We clean ships' hulls from the quay and want to stop sending divers down for it.
We need a tracked underwater robot that cleans with cavitating water jets and is steered from shore.

1. Volume: 20 a year. This is a premium working tool; lost days cost us more than the purchase.
2. Clean a lane 350 mm wide, and at least 200 m² an hour in straight runs with lanes overlapping by 50 mm. The jets' stand-off must be settable from 30 to 50 mm.
3. Swim to the hull, then hold on and crawl on vertical sides and flat bottoms. Hulls are steel, aluminium or glass fibre, and convex across the lane down to 5 m radius.
4. Work in seawater to 50 m, IP68.
5. Weigh 150 kg in air. In seawater, be within 5 kg of neutral and able to be trimmed level.
6. Stay within 1,300 mm long, 1,100 mm wide and 550 mm high, with everything that adjusts in its worst position.
7. Take water from our shore pump: 70 L/min at 200 bar, through a hose that ends in G1/2.
8. Run on our console's isolated 400 V DC: 8 kW continuous, 30 A for short peaks.
9. Give the pilot a lit picture of the hull ahead, aimed by hand before the dive.
10. Hang from a crane by two points. A pull of 1,000 N on tether or hose must not reach a connector.
11. Keep hands and fingers from moving parts to ISO 13857. Whatever covers them on top must bear a leaning hand, 250 N.
12. Let the crew change outside wearing parts with hand tools, without opening any watertight case.

The maker is a small marine-equipment builder with its own machining and assembly. Its suppliers offer castings, forgings, mouldings, sheet work, welding, plastics, printing, coatings, springs and electronics.

# The design

## What pushes the robot off the hull

The pump's 70 L/min leaves the nozzles at about 200 m/s, so the recoil is 1.17 kg/s × 200 = 234 N; I use 240 N. The other cases are 5 bar outside every dry case, 750 N on each lifting point, 1,000 N on the tether, and 250 N from a hand.

The area rate sets the speed. With 300 mm of new lane, 12 m/min gives 12 × 60 × 0.30 = 216 m² an hour.

## Holding on without magnets

Magnets fail on aluminium and glass fibre, so propellers press the robot on. Two vertical propellers of about 204 mm would have the disc area of four of 144 mm, but a pair can correct only roll or pitch while swimming. I take four, at x ±205 and y ±250, and two ducted ones at the stern for travel.

Each propeller takes 2.8 N m at 3,600 rpm, 1.06 kW, for 190 N. The motor is rated at 2.8 N m and peaks at 4. Four give 760 N. I estimate that the guards in the top openings cost 12%, which leaves about 670 N, or 430 N after the recoil. That loss must be measured in a tank.

The motors drive directly, in oil-filled 316 cans with a carbide face seal. Each can sits in a slit acetal arm with a root 50 mm deep.

## A frame that floats

The top plate covers 0.92 m². In 6 mm aluminium it would weigh 14.9 kg and pull down with 9 kg in water. In 20 mm polypropylene it weighs 16.7 kg and lifts 2 kg. So the frame is polypropylene: top and lower plates, two side plates, and two bulkheads split at the housing's axis. M8 screws enter barrel nuts in the plates' edges, and dowels locate the main joints.

The stern beam is 16 mm 316, because it takes the tether. With 1,000 N on one eye, the beam's nearer end carries 667 N; at the outer bolt hole that gives 667 × 185 / 1,493 mm³ = 83 MPa.

Rigid foam fills the room between the bulkheads, under the top plate's wings and inside the belts. Small blocks under the wings are pared for trim.

## Belts that slip before the drives stall

Each belt is a 70 mm T10 timing belt on a 36-tooth pulley. One turn moves it 360 mm, so 12 m/min is 33 rpm. Even with the jets off and friction of 0.9, a belt grips with 670 / 2 × 0.9 = 300 N, or 17 N m at the pulley's 57.3 mm pitch radius. A 103:1 planetary gearmotor gives 25 N m, 30 at its peak. A direct drive would need some 70 times the torque of the small motor behind that gearbox.

Polypropylene creeps and grows with heat, so the rear idler is sprung. Two springs of 29 N/mm, shortened by 16 mm, pull with 928 N, 464 N in each strand. The idler turns freely, so the upper strand stays at 464 N; 300 N of grip leaves 164 N in the lower one going forward, and 764 N in reverse.

The pulley is carried on both sides: by two 6003 bearings inside, and by a sea-wetted acetal bearing in the outer plate. Three thick spacers tie side plate and outer plate into a box.

## Jets that turn their own rotor

A motor for the jets would add another sealed can. Leaning the four nozzles by 20° gives 240 × sin 20° × 0.165 m = 14 N m for nothing, in the direction that tightens the hub's thread. I expect about 300 rpm against the water's drag.

Water passes through the hollow spindle. At 20 MPa its 9 mm bore pushes the spindle down with 1.3 kN, so a thrust bearing sits under its collar. A carbide face seal holds the pressure, and weep holes below it spare the lip seals.

The nozzle tips stand 40 mm off the hull. The bracket slides 10 mm down or 22 mm up between dowels, 1 mm for each turn of an M6 jack screw, and two bolts lock it. On a hull of 5 m radius the surface rises 340² / 10,000 = 12 mm between the belts. The belly clears 40 mm. With only 10 mm of lift the stand-off would end at 38 mm in the middle, so the head rises 22 mm: 40 + 22 − 12 = 50. The stern beam, the fairlead and the cables sit high enough for that.

## One dry tube, one wet end

The power and control electronics lie in one 6061 tube, 222 mm outside and 200 mm inside. At 5 bar its 10 mm wall at the seals carries 0.5 × 111 / 10 = 6 MPa, and the full wall would collapse at about 2.2 × 69,000 × (11 / 222)³ = 18 MPa. Each cap has two O-rings, which pass the screw holes free before a cone squeezes them.

Twelve wet connectors sit in the rear cap, keyed by kind. The cables of the tracks, the front thrusters and the camera run under the housing, through ports in the bulkheads. A fairlead keeps the tether between the propellers, and the hose joins a swivel elbow on the head. Two wire-mesh grips for 2,000 N, not in the model yet, come in the box, woven for the diameters of tether and hose. They are shackled to the stern eyes, with slack left up to the connectors.

Six thrusters at 25 A and 48 V take 7.2 kW and the tracks about 0.3 kW; through converters of 97%, and with 0.1 kW for lamps and controls, that is 7.8 kW. Up to 400 W of heat, an estimate, passes from the tray through two pasted saddles to the tube.

## Made in twenties

At 20 robots a year, moulds don't pay. Sheet plastics and foam are routed or milled, which asks for flat parts and cutter radii in inner corners. Most wet metal is turned from 316, with bearing seats cut in one chucking. The jet cover is spun and the head's bracket laser-cut and bent. Propellers, ducts and guards are printed in PA12, which allows twisted blades and thin bars. Gearmotors, thruster motors, belts, seals, converters and connectors are bought.

## Keeping hands away

The top openings have ring slots of 7.7 mm, 27 mm above the spinner; the standard asks for 20 mm. The floor under the front propellers has slots of 19 mm, 245 mm from the blades, against 120. A hand's 250 N midway along one rib of a top guard would give 250 × 86 / 4 / 95 mm³ = 57 MPa if the ribs were 15 mm deep; PA12 bears 48. They are 25 mm deep, which makes 281 mm³ and 19 MPa, and they clear the spinner by 10 mm. But the guard hangs on ears 3 mm thick: half the load on one gives 125 × 8 / 24 mm³ = 42 MPa at its screw's head, and a hand nearer the rim takes that past 48. The ears must be thickened before release.

The stern guards have slots of 6 mm, 15 mm from the blades and 10 mm from the spinner, against 10; slots of 10.5 mm would need 100. Their bars take 29% of the outlet's width, where the wider slots would leave it at 19%. What that costs in travel thrust must be measured in the tank.

More guards at the sides will cost thrust and mass, but the frame can't stay open there: slotted guards to the standard must close the front, sides and stern bay, and covers the belts' free runs. Their slots and distances have to be worked out against the propellers' inflow and the mass. The model below doesn't have them yet, and they, the top guards' thicker ears and the lifting eyes' proof hold up its release. The control board keeps all propellers and the belts still unless the depth sensor is under water.

## Building and servicing

Drives, thrusters and head are built and leak-tested on the bench. The bulkheads' lower halves go on the lower plate with their thrusters, then the side plates and the stern beam with its head. Drives, wheels and belts follow, then the outer plates, the stern thrusters and the camera. The keel floats go in, the housing is lowered onto them and clamped, and the remaining floats, cables and top plate close the frame.

A belt comes off after its outer plate, and nozzles unscrew from below. A vertical propeller needs the top plate off, with twelve M8 screws and the plugs of lamps and tether, which is the price of a closed top.

## Check against the brief

- Lane of 350 mm: to be tested. The jets land 334 mm apart, so each must clean 8 mm to its side.
- Area: 216 m² an hour if the full lane is cleaned; to be tested with it.
- Stand-off: met, 30 to 50 mm on flat hulls, and in the middle on a 5 m radius with the head raised by 2 to 22 mm.
- Holding and crawling: to be tested; 430 N net is an estimate, and the new side guards will take some of it. The 5 m radius is met by clearance.
- Depth and IP68: the housing's stresses are low, 6 MPa in the tube and 1.24 × 0.5 × 84² / 16² = 17 in the caps' floors, some 50 beside the ports, of 6061's 276; every case is still to be pressure-tested. Against seawater there are 316, anodising and a zinc anode, whose life has to be worked out.
- Mass: 150 kg by design, with nothing in hand, so what the new guards add must come off elsewhere; to be weighed.
- Buoyancy: about 143 litres, so some 3 kg heavy of the 5 allowed; to be trimmed in a tank. Paring only takes lift away, and no more than 1.6 kg of it may go.
- Size: met, about 1,175 × 960 × 483 mm of 1,300 × 1,100 × 550, with lamps raised and idlers fully back.
- Water: the G1/2 inlet is met; the flow through four 1.45 mm nozzles is to be tested.
- Power: not shown. The robot's socket takes 7.8 of 8 kW, and about 28 of 30 A at the peak; the tether's own loss comes on top and is to be tested. It may be only 0.2 kW, or 0.5 ohm at 20 A, so the tether's length and section must be worked out, or the thrusters' current limited.
- Picture and light: met, one camera and two lamps on friction pivots.
- Lifting: two eyes at 750 N each; level hang to be tested. That is the still weight alone, so eyes, top plate and screws must be worked out and proof-loaded with the trade's factor for crane lifts. Tether and hose pull: met once the grips are fitted; the beam bears it with 83 MPa of 316's 200, and the grips on its eyes keep it off the connectors.
- ISO 13857: missed. Hands can reach propellers through the front, sides and stern bay, and the belts are exposed.
- Leaning hand: not shown until the guards' ears are thicker. The ribs carry 19 of 48 MPa with all the load midway along one rib; to be tested with the load on a single rib.
- Wearing parts: met, though a vertical propeller is slow to change.
- Volume: met, as no piece made for this robot needs a mould. Cost: not costed.

design.py (build123d, millimetres) builds the pieces and their assembly, and ends with product, the parts list, where each made piece names the folder of its shop programs. Its other words: bodies: what moves as one, the first standing still; joins: how the copies of a body hold; joints: a tree, each at 0 in the pose drawn; couples: gears, screws, belts and cables; followers: pushed along until they touch; rolls: how it runs on the floor; springs: their two ends; cables: drawn only; order: each copy with the way it comes from, and how far; show: about six seconds of the product at work; along: threaded on before the wire is fixed; yearly: how many are made in a year; spec: the ratings, loads, sizes and flows of such a product; drives: what moves each axis; tools: tool points with their payload; balances: it walks, flies, swims or balances. Part 1 of 5:

FILE: design.py
"""Tracked underwater hull cleaning robot: 150 kg, 50 m depth, 350 mm lane of cavitating jets."""

import math
from collections import defaultdict, namedtuple
from functools import cache

from build123d import *


X, Y, Z = Vector(1, 0, 0), Vector(0, 1, 0), Vector(0, 0, 1)
SIDES = {"right": 1, "left": -1}

# ---------------------------------------------------------------- fits and fasteners
LEAD = 0.5                      # lead-in chamfer
SLIP = 0.05                     # play of a spigot or shaft in its bore
TIGHT, BUSH_TIGHT, SEAL_TIGHT = 0.01, 0.08, 0.2     # interference of bearings (k5 shafts, M6 seats), bushes and lip seals
SUNK = 0.2                      # countersunk heads lie this far under the face
PITCH = {3: 0.5, 4: 0.7, 5: 0.8, 6: 1, 8: 1.25}
CLEAR = {3: 3.4, 4: 4.5, 5: 5.5, 6: 6.6, 8: 9}
CORD, GROOVE_W, GROOVE_H = 2, 2.7, 1.6          # small O-rings, squeezed 20%
SPIGOT_L, SPIGOT_SCREW, SPIGOT_SEAL = 16, 5, 12.5      # a small closure: its length, and how far in its screws and its O-ring lie
SPIGOT_STEP, SPIGOT_CONE, CONE_PLAY = 1, (7.5, 10.25), 0.3     # the O-ring passes the screw holes free, and a 20 degree cone then squeezes it
PORT_M, PORT_PITCH, PORT_L = 12, 1.5, 10        # cable penetrators, M12 x 1.5
ELBOW_H, ELBOW_OUT = 14, 14                     # where the cable leaves a penetrator
TAPER_PLUG = (8, 1, 8)                          # DIN 906 M8 x 1
SLEEVE = (16, 20, 20)                           # ceramic-coated track for two lip seals
BARREL_D, BARREL_IN, BARREL_PAST, BARREL_FOOT = 14, 25, 15, 7      # M8 barrel nuts, pressed into the plates
DOWEL_D, DOWEL_L, DOWEL_TIGHT = 8, 24, 0.1      # ISO 2338
DOWEL_PLAY = 0.2                                # of the cradles and side plates on the lower plate's dowels, which stand far apart

# ---------------------------------------------------------------- frame
PLATE = 20
TOP_W, TOP_L, TOP_R, TOP_Z, TOP_EDGE = 960, 1100, 200, 383, 3
OPENING_D, HATCH_W, HATCH_L, HATCH_R = 150, 160, 190, 15
SIDE_X, SIDE_BOTTOM, SIDE_FRONT, SIDE_NOSE_R = 315, 30, -205, 52
SIDE_REAR, SIDE_TOP_REAR = 464, 395
SIDE_WINDOW = (245, 245, 150)                   # y, z and width of the inflow window
LOWER_Z, LOWER_FRONT, LOWER_BAY_W, LOWER_BAY_DEPTH = 40, -388, 452, 80
LOWER_HOLE_Y, LOWER_HOLE_D = -228, 180
GRID_SLOTS, GRID_BAR, GRID_SPINE, GRID_T, GRID_R = 8, 4, 10, 8, 6.5       # a grid in each lower opening stops a hand (ISO 13857)
BULKHEAD_Y = 120
SILL_Z, SILL_END_Z, SILL_CHAMFER = 128, 106, 30
HORN_X, YOKE_FOOT_Z, YOKE_END_Z = 168, 272, 296
CLAMP_GAP, TIE_X, TIE_SEAT_Z, TIE_NUT_Z, TIE_NOTCH = 2, 140, 321, 172, 34     # yoke and cradle are drawn together on the housing
LINER_T, LINER_SQUEEZE, HULL_PIN = 3, 0.6, 5    # rubber in the yokes keeps that grip, and a dowel stands so far into the tube
WAY_X, WAY_Z, WAY_W, WAY_H = 85, 105, 90, 42    # cable ports in the cradles
STERN_Y, STERN_T, STERN_Z, STERN_WAIST_Z, STERN_END_Z, STERN_CROWN_Z = 424, 16, 124, 168, 186, 184      # the jet cover passes under it with the head raised
CORNER_LEG, CORNER_WALL, CORNER_H, CORNER_Z, CORNER_HOLE = 32, 8, 44, 62, 21
CORNER_ROWS = (11, 33)
TOP_SCREW_YS, LOWER_SCREW_YS = (-170, -60, 170, 310), (-365, -60, 70)
YOKE_SCREW_X, YOKE_SCREW_Z, CRADLE_SCREW_X, STERN_SCREW_ZS = 240, 340, 250, (140, 174)
CRADLE_DOWEL_X, LOWER_DOWEL_YS, TOP_DOWEL_Y, STERN_DOWEL_Z = 200, (-300, 10), 240, sum(STERN_SCREW_ZS) / 2
EYE_SPAN, EYE_H, EYE_LEG, EYE_BASE = 50, 24, 36, (76, 26, 3)
STERN_EYE_X, STERN_EYE_Z = 105, 146             # tether and hose restraints
FAIRLEAD_Y, FAIRLEAD_Z, FAIRLEAD_EYE, FAIRLEAD_EDGE, FAIRLEAD_W, FAIRLEAD_SCREW = 400, 313, 44, 6, 72, 22       # keeps the tether between the propellers
PIN_Y, PIN_D, PIN_H = -410, 8, 80
PIN_SEAT, PIN_THREAD = 17, 9
CLIP_AT, CLIP_TAB, CLIP_T, CABLE_D = (-285, 138), 14, 2, 8    # y and z of the P-clip that keeps a lamp's cable from the propeller
MID_X = SIDE_X + PLATE / 2

# ---------------------------------------------------------------- floats
FLOAT_T, CORE_FLOATS, WATER_GAP = 73, 3, 10     # the sea passes between the floats and the housing, and cools it
WING_X, WING_W, WING_YS, WING_BOLT_X, WING_BOLT_YS = 336, 138, (-120, 450), 405, (-30, 180, 390)
KEEL_Z, TRIM_SIZE = 98, (130, 160, 20)
TRIM_LAYERS = {"right": {285: 2}, "left": {80: 1, 285: 2}}      # how many trim floats lie at each y; one more on the camera's side
TRACK_FLOAT, WHEEL_ROOM = ((-324, 168), (348, 130), 36), 8      # the top corners and the underside of a float within each belt
LAMP_WAY_X, LAMP_WAY_Z = 283, 140

# ---------------------------------------------------------------- tracks
DRIVE_Y, DRIVE_Z = -480, 137
BELT_X, BELT_W, BELT_T = 375, 70, 12
TOOTH_PITCH, TOOTH_H, TOOTH_TIP, TOOTH_ROOT, CORD_LINE = 10, 2.5, 3.5, 5.3, 0.93     # T10
RIB_GAP, RIB_H, GUIDE_W, GUIDE_H = 5, 1, 20, 4
PULLEY_TEETH, GAP_W, GAP_FLANK, TOOTH_EDGE = 36, 6.6, 20, 0.6      # T10 gaps of DIN 7721
GAP_R = 2.55                                    # under the belt's teeth the gaps end in an end mill's radius
PULLEY_PITCH_R = PULLEY_TEETH * TOOTH_PITCH / (2 * math.pi)
PULLEY_R = round(PULLEY_PITCH_R - CORD_LINE, 1) - 0.1
ROAD_D, ROAD_YS = 80, (-405, -130, 150)
IDLER_D, IDLER_Y, TAKE_UP = 126, 431, (-10, 12)
ROAD_Z, IDLER_Z = BELT_T + ROAD_D / 2, BELT_T + IDLER_D / 2
# two springs of 29 N/mm draw each idler back with 460 N a strand; 20 K on the plates changes that by a sixth
SPRING_WIRE, SPRING_D, SPRING_COILS, SPRING_FREE, SPRING_L, STUD_L = 4.2, 24, 12, 96, 80, 145      # the stud takes its nut while the spring is still free
TRACK_GAP = 80                                  # between side plate and outer plate
OUTER_X = SIDE_X + PLATE + TRACK_GAP
OUTER_WINDOWS = ((-130, 108, 160, 44), (150, 102, 160, 36))        # for rinsing the wheels
SPACER_D, SPACER_YS, SPACER_Z, SPACER_SEAT, SPACER_WELL = 60, (-270, 10, 290), 88, 3, (26, 12)      # they make a box of the two plates
AXLE_D, AXLE_PLAY, AXLE_SEAT, AXLE_END_D, AXLE_THREAD = 20, 0.1, 6, 16, 19
BUSH_D, BUSH_L, BUSH_FLANGE_D, BUSH_FLANGE = 23, 21.5, 30, 1.5
HUB_D, HUB_L = 40, 76
CAP_D, CAP_H, CAP_DOME, CAP_REBATE = 100, 7, 4, 6
CAP_PILOT, CAP_PCD, CAP_SEAT, CAP_FLOOR, CAP_VENT = 44, 70, 4, 7, 8

# ---------------------------------------------------------------- track drive; z runs outward from the side plate's inner face
FLANGE_D, FLANGE_PCD, PILOT_D = 76, 64, 50
FLANGE_Z, JOINT_Z = -16, -7
GEAR_TUBE_D, GEAR_BORE = 50, 43
CAN_D, CAN_BORE, CAN_END_Z, CAN_FLOOR_Z, CAN_MOUTH_Z, COLLAR_LIP = 72, 66, -188, -180, -121, 3
COLLAR_Z, CAN_SCREW_Z, CAN_SEAL_Z = (CAN_MOUTH_Z - z for z in (SPIGOT_L, SPIGOT_SCREW, SPIGOT_SEAL))
BOOT_D, BOOT_H = 42, 28
WEB_Z, WEB_T, GEARBOX_D, GEARBOX_L, GEARBOX_PILOT, GEARBOX_PCD, GEARBOX_SHAFT, RATIO = -69, 5, 42, 70, 28, 35, 14, 103
MOTOR_D, MOTOR_L = 60, 30
CARTRIDGE_Z, INNER_BEARING_Z, SEAL_Z, CARTRIDGE_SEAL_Z = -22, -18, 6, -13
DRIVE_BEARING, DRIVE_SEAL = (17, 35, 10), (20, 40, 7)         # 6003
SHAFT_D, SHAFT_HEAD_D, SHAFT_HEAD_Z, SLEEVE_Z, SHAFT_END_Z, SOCKET_DEPTH, SHAFT_THREAD = 16, 26, -62, 5, 111, 40, 24
KEY_W, KEY_L, KEY_Z, KEY_DEPTH, DOG_L = 5, 50, 60, 3, 32
PULLEY_Z = BELT_X - BELT_W / 2 - SIDE_X
PULLEY_HUB_D, PULLEY_FLANGE_D, PULLEY_FLANGE, PULLEY_PCD, JOURNAL_PLAY = 28, 64, 6, 48, 0.2

# ---------------------------------------------------------------- thrusters; z runs from the can's tail end to the propeller
LIFT_X, LIFT_Y, LIFT_Z = 205, 250, 188
POD_D, POD_L, POD_BORE, POD_TAIL_BORE = 76, 84, 70, 68
TAIL_T, NOSE_T, NOSE_BOSS_D, NOSE_END_Z = 12, 11, 40, 100
POD_NECK_D, POD_NECK_Z = 74, 21                 # the arm grips this neck, and the thrust bears on its shoulder
POD_PORT_R, POD_FILL_ANGLE, LEAD_WAY = 22, 240, (16.5, 28.5, 8.5)     # the ring-shaped room for the motor's leads: two radii, and its floor
STATOR_D, STATOR_Z, STATOR_L, STATOR_BORE, MAGNET_D, MAGNET_BORE = POD_BORE - 2 * SPIGOT_STEP, 23, 38, 40, 39, 17
POD_BEARING = (15, 28, 7)                       # 6902
POD_SEAL_D, POD_SEAT, POD_BELLOWS, POD_SEAL_Z, POD_SEAL_ROOM = 14, (25, 6.5), (26, 17), 80, 32      # face seal: shaft, seat and turning part
POD_SEAT_D, END_FLOAT = 28.03, 0.2              # slip seats for the outer rings
PROP_SHAFT_D, PROP_SEAT_Z, PROP_SHAFT_END, DRIVE_PIN_Z, DRIVE_PIN = 12, 140, 154, 108, (4, 22)
SPINNER_Z, SPINNER_SHOULDER, SPINNER_TIP, SPINNER_WALL, SPINNER_WELL = 96, 138, 168, 3, 20
BLADES, BLADE_Z, BLADE_PITCH = 3, 113, 70
BLADE = ((26, 40, 7), (45, 56, 5), (60, 50, 3.6), (68, 32, 2.6), (72, 10, 1.6))     # radius, chord, thickness
DUCT_BORE, DUCT_D, DUCT_Z, DUCT_L = 150, 168, 90, 52
GUARD_BAR, GUARD_DEPTH, GUARD_GAP, GUARD_RIBS, GUARD_RISE, GUARD_EAR = 2.4, 6, 6, 6, 36, 10      # slots of 6 must lie 10 from what turns (ISO 13857)
GRILLE_RINGS, GRILLE_GAP, GRILLE_BAR, GRILLE_TAIL = 7, 7.7, 1.6, 1       # a grille in each top opening stops a finger (ISO 13857)
GRILLE_RIB, GRILLE_RIB_TAIL, GRILLE_RIB_H = 3, 2, 25      # one rib bears a leaning hand
GRILLE_RIM, GRILLE_DEPTH, GRILLE_RISE, GRILLE_PLAY = 2, 16, 8, 0.8        # its rim stands GRILLE_RISE up in the opening
GRILLE_SCREW_R, GRILLE_EAR, GRILLE_HOLE, GRILLE_PILOT_L = 86, 16, 4.2, 12
ARM_T, ARM_RING_D, ARM_REACH, ARM_FOOT, ARM_PAD_Y = 20, 96, 120, (-90, -39), -56
ARM_ROOT_T, ARM_ROOT_Y, ARM_SCREW_XS, ARM_SCREW_ZS = 50, 52, (-78, -52), (10, 40)
ARM_PINCH_Y, ARM_EAR, SLIT = -64, 15, 6
ARM_RELIEF = 1.7                                # the cutter runs so far into the corner beside the camera's pad
PUSH_X, PUSH_Y, PUSH_Z = SIDE_X - ARM_REACH, 350, 250         # the two horizontal thrusters

# ---------------------------------------------------------------- pressure housing
HULL_D, HULL_Z, HULL_FRONT = 222, 251, -480
HULL_L, HULL_BORE, SEAL_BORE, SEAL_LAND = 680, 200, 202, 45
MOUTH_BORE, MOUTH_CONE = 206, (14.5, 20)        # the O-rings pass the screw holes free
LID_D, FRONT_LID_T, LID_EDGE = 232, 40, 4
LID_T, LID_SPIGOT, LID_HOLLOW, LID_FLOOR, LID_PLAY = 20, 42, 168, 16, 0.2
BIG_CORD, BIG_GROOVE_W, BIG_GROOVE_H, BIG_GROOVES = 5.33, 6.3, 4.25, (24.5, 34.5)
LID_SCREWS, LID_SCREW_IN = 6, 10
SOCKET_M, SMALL_SOCKET_M, SOCKET_R, SOCKET_L, PLUG_END = 16, 12, 73, 22, 58       # M16 and M12 x 1.5 ports
TETHER_M, TETHER_UP, GAUGE_UP, EARTH_X = 24, 20, -26, 30
ANODE_R, ANODE_ANGLE, JACK_R = 98, -75, 107     # three M5 screws at JACK_R push the rear cap out of the tube
STRAP_OUT, STRAP_IN, STRAP_W, STRAP_T = 10, 54, 10, 1       # a strap under each end bonds the cap to the tube
HULL_REAR = HULL_FRONT + HULL_L
SOCKET_ANGLES = {"camera": 0, "vent": 180, **{f"{side} {name}": s * 30 * k for side, s in SIDES.items() for k, name in enumerate(("push", "lamp", "rear", "track", "front"), 1)}}
# large and small connectors alternate, and each kind has a key of its own: socket, plug, thread, and what they feed
CONNECTORS = (("Socket", "Plug", SOCKET_M, ("push", "rear", "front")), ("Track socket", "Track plug", SMALL_SOCKET_M, ("track",)), ("Signal socket", "Signal plug", SMALL_SOCKET_M, ("lamp", "camera")))

# ---------------------------------------------------------------- electronics
RING_D, RING_T, RING_PCD, RING_BAR, RING_EDGE = 199.4, 6, 180, 20, 2
TRAY_W, TRAY_L, TRAY_T, TRAY_SCREW_XS = 184, 578, 10, (-76, 0, 76)
SADDLE_X, SADDLE_H, SADDLE_L, SADDLE_PLAY, SADDLE_SCREW_X, SADDLE_SCREW_YS = 70, 55, 544, 0.15, 78, range(128, -400, -84)
LEAK_RING = (190, 198, 1.5)
TRAY_REAR = HULL_REAR - LID_SPIGOT - RING_T
TRAY_WINDOWS = ((120, 128, 44), (-130, 128, 40))              # y, width, length
BOARD_T, BOARD_LIFT, BOARD_HOLE_IN = 2, 6, 4.5
Unit = namedtuple("Unit", "w l h screw feet spots under plugs")       # a bought module: body, screws, where it stands, its sockets
FOOT_T, PLUG_H = 3, 6
UNITS = {
    "Thruster controller": Unit(54, 42, 22, 4, ((-33, 0), (33, 0)), [(s * 52, y) for s in (1, -1) for y in (68, 20, -28)], False,
                                {"motor": (0, 13), "supply": (0, -6), "bus in": (-19, -13), "bus out": (19, -13)}),
    "Fuse block": Unit(140, 40, 28, 4, ((-76, 0), (76, 0)), [(0, -84)], False,
                       {**{f"way {k}": (x, 10) for k, x in enumerate((26, 42, 58, -26, -42, -58))}, **{f"feed {k}": (18 * k - 45, -10) for k in range(6)}, "board": (0, 10),
                        "bus in": (-13, 10), "bus out": (-62, -10)}),
    "Attitude sensor": Unit(36, 36, 20, 3, ((0, -23), (0, 23)), [(-68, -340)], False, {"data": (0, 0)}),
    "Fan": Unit(50, 15, 50, 3, ((-30, 0), (30, 0)), [(-10, -409)], False, {"supply": (0, 0)}),
    "Converter": Unit(110, 124, 44, 4, ((-61, -40), (61, -40), (-61, 40), (61, 40)), [(0, -42), (0, -214), (0, -346)], True, {"in": (28, 45), "out 0": (9, 20), "out 1": (-9, 20), "bus in": (42, 10), "bus out": (42, -30)}),
    "Contactor": Unit(40, 56, 40, 4, ((-26, 0), (26, 0)), [(32, 62)], True, {"in": (0, 20), "out": (0, -20), "coil": (-12, 0), "tap": (12, 4)}),
    "Auxiliary converter": Unit(46, 60, 24, 4, ((-29, 0), (29, 0)), [(-34, 62)], True, {"in": (0, -18), "out": (0, 18)}),
}
Board = namedtuple("Board", "w l spots plugs")                # plugs: where each lead meets the board
BOARDS = {
    "Fuse board": Board(110, 50, [(0, -176)], {"supply": (0, 16), "right": (36, -15), "left": (-36, -15)}),
    "Track driver": Board(88, 80, [(47, -248), (-47, -248)], {"supply": (-16, 31), "motor": (16, 31), "hall": (-18, -33), "bus": (18, -33)}),
    "Control board": Board(120, 96, [(22, -344)], {"supply": (-40, 40), "tether": (-20, 40), "bus": (0, 40), "right lamp": (20, 40), "left lamp": (40, 40),
                                                   "camera": (-42, -40), "attitude": (-24, -40), "depth": (-6, -40), "leak": (11, -40), "coil": (26, -40), "fan": (41, -40)}),
}

# ---------------------------------------------------------------- cleaning head; z from the hull
HEAD_Y, JETS, JET_R, JET_Z, JET_LEAN = 355, 4, 165, 68, 20
JET_ARM_D, JET_ARM_BORE, JET_ARM_IN, JET_ARM_OUT = 16, 8, 22, 158
HOLDER_D, HOLDER_UP, HOLDER_DOWN, HOLDER_THREAD, NOZZLE_L, NOZZLE_THREAD, ORIFICE = 24, 12, 22, 14.5, 8, 12, 1.45
JET_HUB_D, JET_HUB_Z, JET_HUB_SHOULDER, JET_HUB_NECK, JET_HUB_TOP = 60, 54, 86, 28, 96
SPINDLE_M, SPINDLE_TIP, SPINDLE_PILOT = 16, 77, 4.5
SPINDLE_D, SPINDLE_BORE, SPINDLE_COLLAR, SPINDLE_TOP, LOCK_HOLE = 20, 9, 26, 176, (4, 3)
COVER_D, COVER_T, COVER_R, COVER_TOP, COVER_RIM = 372, 3, 12, 100, 40      # the rim clears as much as the lower plate
COVER_HOLE, VENT_D, VENT_PCD, VENTS = 40, 24, 250, 12
SKIRT_Z, SKIRT_H, SKIRT_T, BAND_Z, BAND_W, BAND_T = 15, 45, 2, 45, 12, 0.8
BRACKET_T, BRACKET_W, BRACKET_NOSE, BRACKET_BOLT_X, BRACKET_BOLT_Z, HEAD_TRAVEL = 4, 104, 50, 28, 158, (-10, 22)
BRACKET_BEND, BRACKET_NOSE_R, BRACKET_LIP, BRACKET_LIP_R, BRACKET_LIP_Z = 4, 20, 22, 8, STERN_CROWN_Z + 18
WAY_PLAY, WAY_ZS, JACK_BACK, JACK_WINDOW = 0.1, (134, 174), 10, (12, 27, 158.5)     # four dowels guide the bracket's edges, and a jack screw lifts it by its lip
SWIVEL_Z, SWIVEL_D, SWIVEL_FOOT_D, SWIVEL_FOOT, SWIVEL_PCD, SWIVEL_TOP = 104, 66, 96, 10, 82, 160
THRUST_BEARING, SWIVEL_BEARING, SWIVEL_SEAL = (20, 35, 10), (20, 42, 12), (20, 30, 7)      # 51104, 6004
THRUST_Z, RADIAL_Z, LOWER_SEAL_Z, UPPER_SEAL_Z, GREASE_Z = 114, 130, 97, 157.3, 126
FACE_RING, FACE_CARTRIDGE, FACE_Z = (13, 7), (16, 14), 179      # carbide face seal: the ring in the spindle, the sprung part in the cap, and where they meet
WEEP_D, WEEP_ROOM, SWIVEL_O_RING_Z = 3, 24, 157
INLET_TOP, INLET_BOSS_D, INLET_PCD, INLET_FLANGE = 216, 36, 54, 12
INLET_G, INLET_PITCH, INLET_DEPTH, INLET_RISE, INLET_OUT = 20.96, 1.814, 15, 20, 95       # G1/2

# ---------------------------------------------------------------- lamps and camera; z runs back from the window
LAMP_AT, LAMP_TILT = (280, -520, 189), 37
LAMP_D, LAMP_COLLAR_D, LAMP_COLLAR_Z, LAMP_JOINT_Z = 33, 38, 98, 110
LAMP_TAIL_D, LAMP_NECK_D, LAMP_NECK_Z, LAMP_END_Z = 34, 28, 160, 182
LAMP_PANE, LAMP_PANE_Z, LED_D, LED_Z, LAMP_BORE = (26, 8), 3, 20, 34, 30
PANE_PLAY, PANE_SEAL_IN = 0.2, 3.5              # a window rests on a shoulder, with an O-ring round its edge
CAMERA_AT, CAMERA_TILT = (-190, -539, 275), 12
CAMERA_D, CAMERA_BORE, CAMERA_JOINT_Z, CAMERA_TAIL_D, CAMERA_END_Z = 50, 42, 152, 54, 175
MODULE_Z, MODULE_BOSS, CAMERA_ROOM_Z = 126, (20, 10), 160      # the module's boss is locked in the tail, and its plug lies behind it
BEZEL_D, BEZEL_T, BEZEL_PCD, APERTURE, CAMERA_PANE = 48, 6, 38, 23, (29, 8)
Clamp = namedtuple("Clamp", "bore wall thick pivot seat")     # pivot: from the tube's axis; seat: along the tube
LAMP_CLAMP, CAMERA_CLAMP, LUG_W = Clamp(LAMP_NECK_D, 7, 20, 48, 171), Clamp(CAMERA_D, 5, 15, 50, 130), 18
FRICTION_WASHER = (6.4, 18, 1)
FRICTION_T = FRICTION_WASHER[2]
HANGER_W, HANGER_R, HANGER_SCREW = 52, 14, 14
POST_T, POST_R, POST_SCREW, POST_GRIP = 30, 13, 7.5, 28


def pivot(at, tilt, clamp, up):
    """The pivot of a lamp or of the camera, above (up = 1) or below its tube."""
    along = Vector(0, math.cos(math.radians(tilt)), math.sin(math.radians(tilt)))
    return Vector(at) + along * clamp.seat + X.cross(along) * (up * clamp.pivot)


LAMP_PIVOT = pivot(LAMP_AT, LAMP_TILT, LAMP_CLAMP, 1)
CAMERA_PIVOT = pivot(CAMERA_AT, CAMERA_TILT, CAMERA_CLAMP, -1)
HANGER_X = LAMP_AT[0] - LUG_W - FRICTION_T - PLATE / 2
ARM_BASE = POD_NECK_Z - ARM_T                   # the arm's underside, along its pod
ARM_Z, ARM_DOWEL_Z = LIFT_Z + ARM_BASE + ARM_T / 2, sum(ARM_SCREW_ZS) / 2
POST_XS = [-(CAMERA_AT[0] + FRICTION_T + POST_T / 2 + LIFT_X) + s * POST_SCREW for s in (-1, 1)]


# ================================================================ sketches and holes
def polar(r, angle, z=0):
    return Vector(r * math.cos(math.radians(angle)), r * math.sin(math.radians(angle)), z)


def around(count, start=0):
    return [start + 360 * k / count for k in range(count)]


def facing(at, way, x=None):
    """A place whose z points along way."""
    return Location(Plane(origin=at, z_dir=way, x_dir=x))


def outline(corners, plane=Plane.XY):
    """A closed outline. A third number rounds that corner, or chamfers it if negative."""
    with BuildSketch() as sketch:
        with BuildLine():
            Polyline([c[:2] for c in corners], close=True)
        make_face()
        for u, v, size in (c for c in corners if len(c) == 3):
            corner = sketch.vertices().sort_by_distance((u, v, 0))[0]
            fillet(corner, size) if size > 0 else chamfer(corner, -size)
    return plane * sketch.sketch


def half(corners):
    """The half section (r, z) of a round piece."""
    return outline(corners, Plane.XZ)


def both_sides(corners):
    return [*corners, *[(-c[0], *c[1:]) for c in reversed(corners)]]


def tangents(circles):
    """For circles (x, y, r) taken anticlockwise, the outward normal of the line from each to the next; r < 0 is a hollow corner."""
    return [math.atan2(b[1] - a[1], b[0] - a[0]) - math.acos((a[2] - b[2]) / math.dist(a[:2], b[:2])) for a, b in zip(circles, circles[1:] + circles[:1])]


def wrapped(circles):
    """The outline that a band round these circles makes."""
    normals = tangents(circles)
    on = lambda c, a: (c[0] + c[2] * math.cos(a), c[1] + c[2] * math.sin(a))
    with BuildSketch() as sketch:
        with BuildLine():
            for k, c in enumerate(circles):
                turn = (normals[k] - normals[k - 1]) % math.tau - (math.tau if c[2] < 0 else 0)
                ThreePointArc(on(c, normals[k - 1]), on(c, normals[k - 1] + turn / 2), on(c, normals[k]))
                Line(on(c, normals[k]), on(circles[(k + 1) % len(circles)], normals[k]))
        make_face()
    return sketch.sketch


def groove(r, z, depth=GROOVE_H, width=GROOVE_W):
    """The corners of a ring groove in a face of radius r, in rising z; a negative depth goes outward."""
    return [(r, z - width / 2), (r - depth, z - width / 2), (r - depth, z + width / 2), (r, z + width / 2)]


def spigot(d, z, way):
    """The corners of a small closure's spigot, from its shoulder at z to the end of its O-ring groove."""
    r, (start, end) = (d - SLIP) / 2, (z + way * (k - CONE_PLAY) for k in SPIGOT_CONE)
    return [(r, z), (r, start), (r - SPIGOT_STEP, end), *groove(r - SPIGOT_STEP, z + way * SPIGOT_SEAL)[::way]]


def spigot_r(d):
    return (d - SLIP) / 2 - SPIGOT_STEP


def mouth(d, z, way):
    """The corners of the bore for that spigot, from its mouth at z to the start of its seal land."""
    return [(d / 2, z, -LEAD), (d / 2, z + way * SPIGOT_CONE[0]), (d / 2 - SPIGOT_STEP, z + way * SPIGOT_CONE[1])]


def point_of(d):
    """The height of a 118 degree drill point."""
    return d / 2 / math.tan(math.radians(59))


# end: "through", "point" or "flat"; sink: the countersink's diameter; thread, pitch, length: what is tapped
Bore = namedtuple("Bore", "at along d depth end sink thread pitch length ream", defaults=("through", 0, 0, 0, 0, False))


def plain(at, along, d, depth, end="through", ream=False):
    return Bore(Vector(at), Vector(along), d, depth, end, ream=ream)


def sunk(at, along, m, depth=PLATE):
    """Clearance and countersink for an ISO 10642 screw."""
    return Bore(Vector(at), Vector(along), CLEAR[m], depth, sink=round(2.24 * m + 2 * SUNK, 2))


def tapped(at, along, m, length, through=0, pitch=None):
    """A thread of that length; through: the wall that the tap drill passes."""
    pitch = pitch or PITCH[m]
    return Bore(Vector(at), Vector(along), round((m - pitch) * 20) / 20, through or length + 2.5 * pitch, "through" if through else "point", 0, m, pitch, length)


def stepped(at, along, d, seat, m, depth):
    """A counterbore and its clearance hole."""
    return [plain(at, along, d, seat, "flat"), plain(Vector(at) + Vector(along) * seat, along, CLEAR[m], depth - seat)]


def nut_hole(at, along, inset=BARREL_IN):
    """A screw hole into an edge, which passes a barrel nut so far in."""
    return plain(at, along, CLEAR[8], inset + BARREL_PAST, "point")


def barrel(x, y, along, inset=BARREL_IN):
    """That hole in a plate, and the blind seat of its nut."""
    return [nut_hole((x, y, PLATE / 2), along, inset), plain(Vector(x, y, PLATE) + along * inset, -Z, BARREL_D - BUSH_TIGHT, PLATE / 2 + BARREL_FOOT, "flat")]


def dowel(at, along, tight=False, end="point", depth=DOWEL_L / 2, play=0):
    """The hole for one half of a dowel in plastic."""
    return plain(at, along, DOWEL_D - DOWEL_TIGHT * tight + play, depth + (0 if end == "flat" else 1), end)


def radial(r, z, count, start=0):
    """Places and inward directions round a cylinder."""
    return [(polar(r, a, z), polar(-1, a)) for a in around(count, start)]


def mirrored(holes):
    flip = lambda v: Vector(-v.X, v.Y, v.Z)
    return [h._replace(at=flip(h.at), along=flip(h.along)) for h in holes]


def drill(holes):
    """Cuts these holes in the piece that is being built."""
    for h in holes:
        r, end = h.d / 2, h.depth + LEAD * (h.end == "through")
        if h.sink:
            side = [(h.sink / 2 + LEAD, -LEAD), (r, h.sink / 2 - r), (r, end)]
        elif h.thread and h.length < h.depth:
            side = [(h.thread / 2, -LEAD), (h.thread / 2, h.length), (r, h.length), (r, end)]
        else:
            side = [((h.thread or h.d) / 2, -LEAD), ((h.thread or h.d) / 2, end)]
        corners = [(0, -LEAD), *side, (0, end + point_of(h.d) * (h.end == "point"))]
        cutter = Solid.revolve(Face(Wire.make_polygon([(u, 0, v) for u, v in corners])), 360, Axis.Z)
        add(facing(h.at, h.along) * cutter, mode=Mode.SUBTRACT)


def axial_thread(m, z, way, length, pitch=None):
    """The corners of a blind thread on the axis, from the face at z inward to the axis."""
    h = tapped((0, 0, z), Z * way, m, length, pitch=pitch)
    return [(m / 2, z), (m / 2, z + way * length), (h.d / 2, z + way * length), (h.d / 2, z + way * h.depth), (0, z + way * (h.depth + point_of(h.d)))]


# ================================================================ frame: routed polypropylene
OPENINGS = [Vector(s * LIFT_X, e * LIFT_Y) for e in (-1, 1) for s in (1, -1)]
GRILLE_SCREWS = [centre + polar(GRILLE_SCREW_R, a) for centre in OPENINGS for a in around(GUARD_RIBS)]


def top_plate_holes():
    screws = [(MID_X, y) for y in TOP_SCREW_YS] + [(YOKE_SCREW_X, s * BULKHEAD_Y) for s in (1, -1)] + [(WING_BOLT_X, y) for y in WING_BOLT_YS]
    right = [sunk((x, y, PLATE), -Z, 8) for x, y in screws]
    right += [sunk((HANGER_X, LAMP_PIVOT.Y + s * HANGER_SCREW, PLATE), -Z, 6) for s in (1, -1)]
    right += [plain((MID_X + s * EYE_SPAN / 2, 0, PLATE), -Z, CLEAR[8], PLATE) for s in (1, -1)]
    right += [sunk((FAIRLEAD_SCREW, FAIRLEAD_Y, PLATE), -Z, 6), dowel((MID_X, TOP_DOWEL_Y, 0), Z)]
    pilots = [plain(at, Z, GUARD_PILOT, GRILLE_PILOT_L, "point") for at in GRILLE_SCREWS]
    return [*right, *mirrored(right), *stepped((0, PIN_Y, PLATE), -Z, PIN_D + 0.1, PIN_SEAT, 4, PLATE), *pilots]


def make_top_plate():
    with BuildPart() as piece:
        with BuildSketch():
            RectangleRounded(TOP_W, TOP_L, TOP_R)
        extrude(amount=PLATE)
        fillet(piece.edges().group_by(Axis.Z)[-1], TOP_EDGE)
        with BuildSketch():
            RectangleRounded(HATCH_W, HATCH_L, HATCH_R)
            with GridLocations(2 * LIFT_X, 2 * LIFT_Y, 2, 2):
                Circle(OPENING_D / 2)
        extrude(amount=PLATE, mode=Mode.SUBTRACT)
        drill(top_plate_holes())
    return piece.part


def take_up_slot():
    """The slot for the idler's axle."""
    with BuildSketch() as slot:
        with Locations((IDLER_Y + sum(TAKE_UP) / 2, IDLER_Z)):
            SlotCenterToCenter(TAKE_UP[1] - TAKE_UP[0], AXLE_END_D + 0.2)
    return slot.sketch


def axle_holes(z, way):
    """Seats for the road wheel axles and the spacers in the face at z, the axles' screws from the other face, and the spring stud's hole."""
    seats = [plain((y, ROAD_Z, z), way, AXLE_D, AXLE_SEAT, "flat") for y in ROAD_YS] + [plain((y, SPACER_Z, z), way, SPACER_D + 0.1, SPACER_SEAT, "flat") for y in SPACER_YS]
    screws = [sunk((y, ROAD_Z, PLATE - z), -way, 8, PLATE - AXLE_SEAT) for y in ROAD_YS]
    return [*seats, *screws, plain((SIDE_REAR, IDLER_Z, PLATE / 2), -X, CLEAR[6], SIDE_REAR - IDLER_Y - TAKE_UP[1] - AXLE_END_D / 2 + 1)]


# where M8 screws pass through a side plate, as (y, z)
SIDE_SCREWS = {"lower plate": [(y, LOWER_Z + PLATE / 2) for y in LOWER_SCREW_YS], "stern beam": [(STERN_Y, z) for z in STERN_SCREW_ZS],
               "yokes": [(s * BULKHEAD_Y, YOKE_SCREW_Z) for s in (1, -1)], "thruster": [(PUSH_Y + ARM_BASE + z, PUSH_Z - x) for x in ARM_SCREW_XS for z in ARM_SCREW_ZS]}
SIDE_DOWELS = [(STERN_Y, STERN_DOWEL_Z), *((PUSH_Y + ARM_BASE + ARM_DOWEL_Z, PUSH_Z - x) for x in ARM_SCREW_XS)]


def side_plate_holes():
    holes = [sunk((y, z, PLATE), -Z, 8) for spots in SIDE_SCREWS.values() for y, z in spots] + axle_holes(PLATE, -Z)
    holes += [tapped((CLIP_AT[0], CLIP_AT[1] + CLIP_TAB, PLATE), -Z, 5, PLATE, PLATE)]
    holes += [sunk(polar(FLANGE_PCD / 2, a, PLATE) + (DRIVE_Y, DRIVE_Z, 0), -Z, 5) for a in around(6)]
    holes += [tapped((s * (BULKHEAD_Y + PLATE / 2 + CORNER_HOLE), CORNER_Z + z, PLATE), -Z, 6, PLATE, PLATE) for s in (1, -1) for z in CORNER_ROWS]
    holes += [sunk((y, SPACER_Z, 0), Z, 8, PLATE - SPACER_SEAT) for y in SPACER_YS]
    holes += [dowel((y, LOWER_Z + PLATE / 2, 0), Z, play=DOWEL_PLAY) for y in LOWER_DOWEL_YS]
    holes += [dowel((y, z, 0), Z) for y, z in SIDE_DOWELS] + [dowel((TOP_DOWEL_Y, TOP_Z, PLATE / 2), -Y, True)]
    return holes + [h for y in TOP_SCREW_YS for h in barrel(y, TOP_Z, -Y)]


@cache
def make_right_side_plate():
    """Inner track plate and wall of the frame in one; drawn as (y, z), outer face up."""
    small, heel, throat = 3, 20, 40
    with BuildPart() as piece:
        with BuildSketch():
            add(wrapped([(DRIVE_Y, DRIVE_Z, SIDE_NOSE_R), (ROAD_YS[0], ROAD_Z, ROAD_Z - SIDE_BOTTOM), (SIDE_REAR - heel, SIDE_BOTTOM + heel, heel),
                         (SIDE_REAR - throat, 200, throat), (SIDE_TOP_REAR, TOP_Z - heel, heel), (SIDE_FRONT + small, TOP_Z - small, small), (SIDE_FRONT - throat, 215, -throat)]))
            with Locations((DRIVE_Y, DRIVE_Z)):
                Circle(PILOT_D / 2, mode=Mode.SUBTRACT)
            with Locations(SIDE_WINDOW[:2]):
                RectangleRounded(SIDE_WINDOW[2], SIDE_WINDOW[2], 30, mode=Mode.SUBTRACT)
            add(take_up_slot(), mode=Mode.SUBTRACT)
        extrude(amount=PLATE, dir=Z)
        drill(side_plate_holes())
    return piece.part


def make_left_side_plate():
    with BuildPart() as piece:
        add(make_right_side_plate())
        mirror(about=Plane.YZ, mode=Mode.REPLACE)
    return piece.part


OUTER_NOSE_T, REBATE_Y = PLATE - CAP_REBATE, DRIVE_Y + CAP_D / 2 + 2


def outer_plate_holes():
    wells = [h for y in SPACER_YS for h in stepped((y, SPACER_Z, PLATE), -Z, *SPACER_WELL, 8, PLATE - SPACER_SEAT)]
    cap = [tapped(polar(CAP_PCD / 2, a, OUTER_NOSE_T) + (DRIVE_Y, DRIVE_Z, 0), -Z, 5, OUTER_NOSE_T, OUTER_NOSE_T) for a in around(3, 60)]
    return axle_holes(0, Z) + wells + cap


@cache
def make_right_outer_plate():
    heel, neck = 20, 100
    with BuildPart() as piece:
        with BuildSketch():
            add(wrapped([(DRIVE_Y, DRIVE_Z, CAP_D / 2), (ROAD_YS[0], ROAD_Z, ROAD_Z - SIDE_BOTTOM), (SIDE_REAR - heel, SIDE_BOTTOM + heel, heel), (SIDE_REAR - heel, 107, heel), (-350, 158 + neck, -neck)]))
        extrude(amount=PLATE, dir=Z)
        fillet(piece.edges().group_by(Axis.Z)[-1], TOP_EDGE)
        with Locations((REBATE_Y, DRIVE_Z, OUTER_NOSE_T)):
            Box(2 * CAP_D, 2 * DRIVE_Z, PLATE, align=(Align.MAX, Align.CENTER, Align.MIN), mode=Mode.SUBTRACT)
        with BuildSketch():
            for y, z, length, height in OUTER_WINDOWS:
                with Locations((y, z)):
                    SlotOverall(length, height)
            with Locations((DRIVE_Y, DRIVE_Z)):
                Circle(CAP_PILOT / 2)
            add(take_up_slot())
        extrude(amount=PLATE, mode=Mode.SUBTRACT)
        drill(outer_plate_holes())
    return piece.part


def make_left_outer_plate():
    with BuildPart() as piece:
        add(make_right_outer_plate())
        mirror(about=Plane.YZ, mode=Mode.REPLACE)
    return piece.part


def lower_plate_holes():
    right = [h for y in LOWER_SCREW_YS for h in barrel(SIDE_X, y, -X)] + [sunk((CRADLE_SCREW_X, s * BULKHEAD_Y, 0), Z, 8) for s in (1, -1)]
    right += [dowel((SIDE_X, y, PLATE / 2), -X, True) for y in LOWER_DOWEL_YS] + [dowel((CRADLE_DOWEL_X, s * BULKHEAD_Y, PLATE), -Z, True, "flat") for s in (1, -1)]
    return right + mirrored(right)


def lower_openings():
    """The openings under the front thrusters, as far down as their grids."""
    return [plain((s * LIFT_X, LOWER_HOLE_Y, PLATE), -Z, LOWER_HOLE_D, PLATE - GRID_T, "flat") for s in (1, -1)]


def grid_slots():
    """Two rows of slots that run the way the robot crawls, so that growth slides along the bars"""
    pitch = (LOWER_HOLE_D + GRID_BAR) / GRID_SLOTS
    with BuildSketch() as slots:
        Circle(LOWER_HOLE_D / 2)
        Rectangle(LOWER_HOLE_D, GRID_SPINE, mode=Mode.SUBTRACT)
        with GridLocations(pitch, 0, GRID_SLOTS - 1, 1):
            Rectangle(GRID_BAR, LOWER_HOLE_D, mode=Mode.SUBTRACT)
        fillet(slots.vertices(), GRID_R)
    return slots.sketch


def make_lower_plate():
    rear, bay_r = BULKHEAD_Y + PLATE / 2, (LOWER_BAY_W ** 2 / 4 + LOWER_BAY_DEPTH ** 2) / (2 * LOWER_BAY_DEPTH)
    with BuildPart() as piece:
        with BuildSketch():
            add(outline(both_sides([(SIDE_X, LOWER_FRONT), (SIDE_X, rear)])))
            with Locations((0, LOWER_FRONT + LOWER_BAY_DEPTH - bay_r)):
                Circle(bay_r, mode=Mode.SUBTRACT)
            with Locations((LIFT_X, LOWER_HOLE_Y), (-LIFT_X, LOWER_HOLE_Y)):
                add(grid_slots(), mode=Mode.SUBTRACT)
        extrude(amount=PLATE, dir=Z)
        drill(lower_openings() + lower_plate_holes())
    return piece.part


def cradle_holes():
    """The face toward the floats is up."""
    top = HULL_Z - CLAMP_GAP / 2
    right = barrel(CRADLE_SCREW_X, LOWER_Z + PLATE, Y) + barrel(TIE_X, top, -Y, top - TIE_NUT_Z) + [dowel((CRADLE_DOWEL_X, LOWER_Z + PLATE, PLATE / 2), Y, play=DOWEL_PLAY)]
    right += [sunk((LIFT_X + x, LIFT_Z + ARM_BASE + z, PLATE), -Z, 8) for x in ARM_SCREW_XS for z in ARM_SCREW_ZS]
    right += [dowel((LIFT_X + x, LIFT_Z + ARM_BASE + ARM_DOWEL_Z, 0), Z) for x in ARM_SCREW_XS]
    right += [tapped((SIDE_X - CORNER_HOLE, CORNER_Z + z, PLATE), -Z, 6, PLATE, PLATE) for z in CORNER_ROWS]
    return right + mirrored(right) + [dowel((0, HULL_Z - HULL_D / 2, PLATE / 2), -Y, True, depth=DOWEL_L - HULL_PIN)]


def make_cradle():
    """Lower half of a bulkhead, drawn as (x, z): the housing lies in it, and its horns carry the thrusters."""
    with BuildPart() as piece:
        with BuildSketch():
            add(outline(both_sides([(SIDE_X, LOWER_Z + PLATE), (SIDE_X, SILL_END_Z), (SIDE_X - SILL_CHAMFER, SILL_Z), (HORN_X, SILL_Z, 12), (HORN_X, HULL_Z - CLAMP_GAP / 2)])))
            with Locations((0, HULL_Z)):
                Circle(HULL_D / 2, mode=Mode.SUBTRACT)
            with Locations((WAY_X, WAY_Z), (-WAY_X, WAY_Z)):
                RectangleRounded(WAY_W, WAY_H, 12, mode=Mode.SUBTRACT)
        extrude(amount=PLATE, dir=Z)
        drill(cradle_holes())
    return piece.part


def yoke_holes():
    right = barrel(YOKE_SCREW_X, TOP_Z, -Y) + barrel(SIDE_X, YOKE_SCREW_Z, -X)
    right += [plain((TIE_X, HULL_Z + CLAMP_GAP / 2, PLATE / 2), Y, CLEAR[8], TIE_SEAT_Z - HULL_Z - CLAMP_GAP / 2)]
    return right + mirrored(right)


def make_yoke():
    """Upper half of a bulkhead: it clamps the housing and carries the top plate. A spanner reaches the tie screws through its notches."""
    far, near = TIE_X + TIE_NOTCH / 2, TIE_X - TIE_NOTCH / 2
    with BuildPart() as piece:
        with BuildSketch():
            add(outline(both_sides([(HORN_X, HULL_Z + CLAMP_GAP / 2), (HORN_X, YOKE_FOOT_Z, 12), (SIDE_X, YOKE_END_Z), (SIDE_X, TOP_Z),
                                    (far, TOP_Z), (far, TIE_SEAT_Z, 7), (near, TIE_SEAT_Z, 7), (near, TOP_Z)])))
            with Locations((0, HULL_Z)):
                Circle(HULL_D / 2 + LINER_T - LINER_SQUEEZE, mode=Mode.SUBTRACT)
        extrude(amount=PLATE, dir=Z)
        drill(yoke_holes())
    return piece.part


WAY_PIN_X = BRACKET_W / 2 + WAY_PLAY + DOWEL_D / 2


def stern_beam_holes():
    """The face toward the head is up."""
    bolts = [(BRACKET_BOLT_X, BRACKET_BOLT_Z)] + [(STERN_EYE_X + s * EYE_SPAN / 2, STERN_EYE_Z) for s in (1, -1)]
    right = [tapped((SIDE_X, z, STERN_T / 2), -X, 8, 23) for z in STERN_SCREW_ZS] + [plain((x, z, STERN_T), -Z, CLEAR[8], STERN_T) for x, z in bolts]
    right += [plain((SIDE_X, STERN_DOWEL_Z, STERN_T / 2), -X, DOWEL_D, DOWEL_L / 2 + 2, "point", True)] + [plain((WAY_PIN_X, z, STERN_T), -Z, DOWEL_D, STERN_T, ream=True) for z in WAY_ZS]
    web = STERN_CROWN_Z - JACK_WINDOW[2] - JACK_WINDOW[1] / 2
    return right + mirrored(right) + [tapped((0, STERN_CROWN_Z, STERN_T - JACK_BACK), -Y, 6, web, web)]


def stern_beam_outline():
    width, height, z = JACK_WINDOW
    with BuildSketch() as beam:
        add(outline(both_sides([(SIDE_X, STERN_Z), (SIDE_X, STERN_END_Z), (SIDE_X - 35, STERN_END_Z, 12), (SIDE_X - 60, STERN_WAIST_Z, 12),
                                (WAY_PIN_X + 32, STERN_WAIST_Z, 12), (WAY_PIN_X + 14, STERN_CROWN_Z, 8)])))
        with Locations((0, z)):
            RectangleRounded(width, height, 2, mode=Mode.SUBTRACT)
    return beam.sketch


def make_stern_beam():
    """Of the same stainless steel as the head and the eyes that it carries; it takes the pull of hose and tether"""
    with BuildPart() as piece:
        extrude(stern_beam_outline(), amount=STERN_T, dir=Z)
        drill(stern_beam_holes())
    return piece.part


def fairlead_holes():
    return [tapped((s * FAIRLEAD_SCREW, TOP_Z, PLATE / 2), -Y, 6, 17) for s in (1, -1)]


def make_fairlead():
    """Hangs under the top plate, drawn as (x, z); the tether's plug passes its eye"""
    w = FAIRLEAD_W / 2
    with BuildPart() as piece:
        with BuildSketch():
            with Locations((0, FAIRLEAD_Z)):
                Rectangle(FAIRLEAD_W, TOP_Z - FAIRLEAD_Z, align=(Align.CENTER, Align.MIN))
                Circle(w)
                Circle(FAIRLEAD_EYE / 2, mode=Mode.SUBTRACT)
        extrude(amount=PLATE)
        fillet([edge for edge in piece.edges().filter_by(GeomType.CIRCLE) if edge.radius < w - 1], FAIRLEAD_EDGE)
        drill(fairlead_holes())
    return piece.part


def corner_bracket_holes():
    return [h for z in CORNER_ROWS for h in (plain((CORNER_HOLE, CORNER_WALL, z), -Y, CLEAR[6], CORNER_WALL), plain((CORNER_WALL, CORNER_HOLE, z), -X, CLEAR[6], CORNER_WALL))]


def make_corner_bracket():
    with BuildPart() as piece:
        extrude(outline([(0, 0), (CORNER_LEG, 0), (CORNER_LEG, CORNER_WALL, 2), (CORNER_WALL, CORNER_WALL, 6.5), (CORNER_WALL, CORNER_LEG, 2), (0, CORNER_LEG)]), amount=CORNER_H, dir=Z)
        drill(corner_bracket_holes())
    return piece.part

def make_marker_pin():
    """It stands in a seat of the top plate at its full diameter, and a screw holds it from below."""
    r = PIN_D / 2
    with BuildPart() as piece:
        revolve(half([*axial_thread(4, -PIN_SEAT, 1, PIN_THREAD)[::-1], (r, -PIN_SEAT, -LEAD), (r, PIN_H, 3), (0, PIN_H)]), Axis.Z)
    return piece.part


FLOAT_PLAY, KEEL_X = 0.3, WAY_X + WAY_W / 2 + 6


def make_core_float():
    """One slab of rigid closed-cell PVC foam between the bulkheads, drawn as (x, z)"""
    inner, outer, way, eye = HULL_D / 2 + WATER_GAP, SIDE_X - FLOAT_PLAY, KEEL_X, MID_X - EYE_SPAN / 2 - 14
    with BuildPart() as piece:
        with BuildSketch():
            add(outline([(way, LOWER_Z + PLATE), (outer, LOWER_Z + PLATE), (outer, LAMP_WAY_Z - 18), (LAMP_WAY_X - 16, LAMP_WAY_Z - 18, 10), (LAMP_WAY_X - 16, LAMP_WAY_Z + 18, 10),
                         (outer, LAMP_WAY_Z + 18), (outer, TOP_Z - 24), (eye, TOP_Z - 24, 10), (eye, TOP_Z), (HATCH_W / 2 + 2, TOP_Z),
                         (HATCH_W / 2 + 2, HULL_Z), (inner, HULL_Z), (inner, SILL_Z + 20), (way, SILL_Z + 5, 20)]))
            with Locations((0, HULL_Z)):
                Circle(inner, mode=Mode.SUBTRACT)
        extrude(amount=FLOAT_T, dir=Z)
    return piece.part


def make_keel_float():
    """One slab under the housing; the cables lie on each side of its rib"""
    edge, rib = KEEL_X - FLOAT_PLAY, WAY_X - WAY_W / 2
    with BuildPart() as piece:
        with BuildSketch():
            add(outline(both_sides([(edge, LOWER_Z + PLATE), (edge, KEEL_Z), (rib, KEEL_Z, 10), (rib, HULL_Z)])))
            with Locations((0, HULL_Z)):
                Circle(HULL_D / 2 + FLOAT_PLAY, mode=Mode.SUBTRACT)
        extrude(amount=FLOAT_T, dir=Z)
    return piece.part


def make_trim_float():
    """Bonded under a wing float, and pared in the tank until the robot floats level"""
    width, length, thick = TRIM_SIZE
    with BuildPart() as piece:
        with BuildSketch():
            RectangleRounded(width, length, 15)
        extrude(amount=thick)
    return piece.part


def make_track_float():
    """Pushed onto the three spacers within a belt, drawn as (y, z). Being low, it leaves the robot light to roll onto a ship's side"""
    front, rear, bottom = TRACK_FLOAT
    with BuildPart() as piece:
        with BuildSketch():
            add(outline([(front[0], bottom, 15), (rear[0], bottom, 15), (*rear, 15), (*front, 15)]))
            with Locations([(y, ROAD_Z) for y in ROAD_YS[1:]]):
                Circle(ROAD_D / 2 + WHEEL_ROOM, mode=Mode.SUBTRACT)
            with Locations([(y, SPACER_Z) for y in SPACER_YS]):
                Circle(SPACER_D / 2 - FLOAT_PLAY, mode=Mode.SUBTRACT)
        extrude(amount=FLOAT_T, dir=Z)
    return piece.part


def wing_float_holes():
    return [plain((WING_BOLT_X - WING_X, y, FLOAT_T), -Z, CLEAR[8], FLOAT_T) for y in WING_BOLT_YS]


def make_wing_float():
    """Rigid foam under the top plate's overhang, with a bay for the lifting eye's nut; turned over for the left side"""
    front, rear = WING_YS
    with BuildPart() as piece:
        extrude(outline([(0, front), (WING_W, front, 50), (WING_W, rear, 70), (0, rear), (0, 18), (30, 18, 10), (30, -18, 10), (0, -18)]), amount=FLOAT_T, dir=Z)
        drill(wing_float_holes())
    return piece.part


# ================================================================ tracks
def wheel_section(d):
    """A wheel with a groove for the belt's guide, and seats for two bushes."""
    r, w, hub, seat = d / 2, BELT_W / 2, HUB_L / 2, (BUSH_D - BUSH_TIGHT) / 2
    return half([(seat, -hub, -LEAD), (HUB_D / 2, -hub, -LEAD), (HUB_D / 2, -w), (r, -w, -1.5), *groove(r, 0, GUIDE_H + 1, GUIDE_W + 2),
                 (r, w, -1.5), (HUB_D / 2, w), (HUB_D / 2, hub, -LEAD), (seat, hub, -LEAD)])


def make_road_wheel():
    with BuildPart() as piece:
        revolve(wheel_section(ROAD_D), Axis.Z)
    return piece.part


def make_idler():
    with BuildPart() as piece:
        revolve(wheel_section(IDLER_D), Axis.Z)
    return piece.part


def make_road_axle():
    r, end = (AXLE_D - AXLE_PLAY) / 2, TRACK_GAP / 2 + AXLE_SEAT
    with BuildPart() as piece:
        revolve(half([*axial_thread(8, -end, 1, AXLE_THREAD)[::-1], (r, -end, -1), (r, end, -1), *axial_thread(8, end, -1, AXLE_THREAD)]), Axis.Z)
    return piece.part


def idler_axle_holes():
    return [tapped((AXLE_END_D / 2, 0, s * (TRACK_GAP + PLATE) / 2), -X, 6, AXLE_END_D, AXLE_END_D) for s in (1, -1)]


def make_idler_axle():
    r, neck, shoulder, end = (AXLE_D - AXLE_PLAY) / 2, AXLE_END_D / 2, TRACK_GAP / 2 - 0.3, TRACK_GAP / 2 + PLATE
    with BuildPart() as piece:
        revolve(half([(0, -end), (neck, -end, -1), (neck, -shoulder), (r, -shoulder, -LEAD), (r, shoulder, -LEAD), (neck, shoulder), (neck, end, -1), (0, end)]), Axis.Z)
        drill(idler_axle_holes())
    return piece.part


SEAT_T = 2


def make_spring_seat():
    """Centres an end of a take-up spring on its stud"""
    spigot_d, length = SPRING_D - 2 * SPRING_WIRE - 0.5, 8
    with BuildPart() as piece:
        revolve(half([(CLEAR[6] / 2, 0), (SPRING_D / 2, 0, -0.3), (SPRING_D / 2, SEAT_T), (spigot_d / 2, SEAT_T), (spigot_d / 2, length, -1), (CLEAR[6] / 2, length)]), Axis.Z)
    return piece.part


def make_take_up_spring():
    with BuildPart() as piece:
        with BuildSketch():
            Circle(SPRING_D / 2)
            Circle(SPRING_D / 2 - SPRING_WIRE, mode=Mode.SUBTRACT)
        extrude(amount=SPRING_L)
    return piece.part


def make_track_spacer():
    end = TRACK_GAP / 2 + SPACER_SEAT
    with BuildPart() as piece:
        revolve(half([(CLEAR[8] / 2, -end), (SPACER_D / 2, -end, -LEAD), (SPACER_D / 2, end, -LEAD), (CLEAR[8] / 2, end)]), Axis.Z)
    return piece.part


def pulley_holes():
    return [tapped(polar(PULLEY_PCD / 2, a, BELT_W - PULLEY_FLANGE), -Z, 5, 21) for a in around(6)]


def pulley_teeth():
    slope = math.tan(math.radians(GAP_FLANK))
    gap = outline([(1, GAP_W / 2 + slope), (-GAP_W / 2 / slope, 0, GAP_R), (1, -GAP_W / 2 - slope)])
    with BuildSketch() as teeth:
        Circle(PULLEY_R)
        with PolarLocations(PULLEY_R, PULLEY_TEETH, start_angle=180 / PULLEY_TEETH):
            add(gap, mode=Mode.SUBTRACT)
        fillet([v for v in teeth.vertices() if abs(v.Y) > 1 and math.hypot(v.X, v.Y) > PULLEY_R - 0.1], TOOTH_EDGE)
    return teeth.sketch


@cache
def make_pulley_blank():
    bore, recess, floor = PULLEY_HUB_D / 2, PULLEY_FLANGE_D / 2 + 0.25, BELT_W - PULLEY_FLANGE
    with BuildPart() as piece:
        revolve(half([(bore, 0, -LEAD), (PULLEY_R, 0, -LEAD), *groove(PULLEY_R, BELT_W / 2, TOOTH_H + GUIDE_H + 1, GUIDE_W + 2), (PULLEY_R, BELT_W, -LEAD),
                      (recess, BELT_W, -LEAD), (recess, floor), (bore, floor, -LEAD)]), Axis.Z)
    return piece.part


KEYWAY_TO, DOG_WAY_TO = (d / 2 - KEY_DEPTH + KEY_W + 0.3 for d in (SHAFT_D, GEARBOX_SHAFT))
PULLEY_END_Z, HUB_END_Z, CAP_Z = PULLEY_Z + BELT_W, SHAFT_END_Z + 1, OUTER_X - SIDE_X + OUTER_NOSE_T


def make_pulley():
    with BuildPart() as piece:
        add(make_pulley_blank())
        extrude(pulley_teeth(), amount=BELT_W, dir=Z, mode=Mode.INTERSECT)
        drill(pulley_holes())
    return piece.part


def pulley_hub_holes():
    return [sunk(polar(PULLEY_PCD / 2, a, PULLEY_END_Z), -Z, 5, PULLEY_FLANGE) for a in around(6)]


def make_pulley_hub():
    """Takes the key, drives the pulley by its flange, and ends in the journal of the outer bearing"""
    bore, seat, journal, start, back = SHAFT_D / 2, (PULLEY_HUB_D - SLIP) / 2, (PULLEY_HUB_D - JOURNAL_PLAY) / 2, SLEEVE_Z + SLEEVE[2], PULLEY_END_Z - PULLEY_FLANGE
    with BuildPart() as piece:
        revolve(half([(bore, start, -LEAD), (seat, start, -1), (seat, back), (PULLEY_FLANGE_D / 2, back, -LEAD), (PULLEY_FLANGE_D / 2, PULLEY_END_Z, -LEAD),
                      (journal, PULLEY_END_Z), (journal, HUB_END_Z, -1), (bore, HUB_END_Z, -LEAD)]), Axis.Z)
        with BuildSketch(Plane.XY.offset(start)):
            Rectangle(KEYWAY_TO, KEY_W, align=(Align.MIN, Align.CENTER))
        extrude(amount=HUB_END_Z - start, mode=Mode.SUBTRACT)
        drill(pulley_hub_holes())
    return piece.part


def hub_cap_holes():
    top = CAP_H + CAP_DOME
    return [h for a in around(3, 60) for h in stepped(polar(CAP_PCD / 2, a, top), -Z, 10, top - CAP_SEAT, 5, top)]


def make_hub_cap():
    """The white dome on the outer plate's nose: a water-lubricated plain bearing for the pulley's hub."""
    pilot, bore, top = CAP_PILOT / 2 - SLIP, PULLEY_HUB_D / 2, CAP_H + CAP_DOME
    with BuildPart() as piece:
        revolve(half([(bore, -OUTER_NOSE_T, -LEAD), (pilot, -OUTER_NOSE_T, -1), (pilot, 0), (CAP_D / 2, 0, -LEAD), (CAP_D / 2, CAP_H, 6), (20, top, 100), (CAP_VENT / 2, top),
                      (CAP_VENT / 2, CAP_FLOOR), (bore, CAP_FLOOR)]), Axis.Z)
        drill(hub_cap_holes())
    return piece.part


def gear_tube_holes():
    flange = JOINT_Z - FLANGE_Z
    holes = [tapped(polar(FLANGE_PCD / 2, a, JOINT_Z), -Z, 5, flange, flange) for a in around(6)] + [plain(polar(FLANGE_PCD / 2, a, JOINT_Z), -Z, CLEAR[4], flange) for a in around(6, 30)]
    holes += [plain(polar(GEARBOX_PCD / 2, a, WEB_Z + WEB_T), -Z, CLEAR[4], WEB_T) for a in around(4, 45)]
    return holes + [tapped(at, way, 3, 6.5) for at, way in radial(CAN_BORE / 2, CAN_SCREW_Z, 3, 60)]
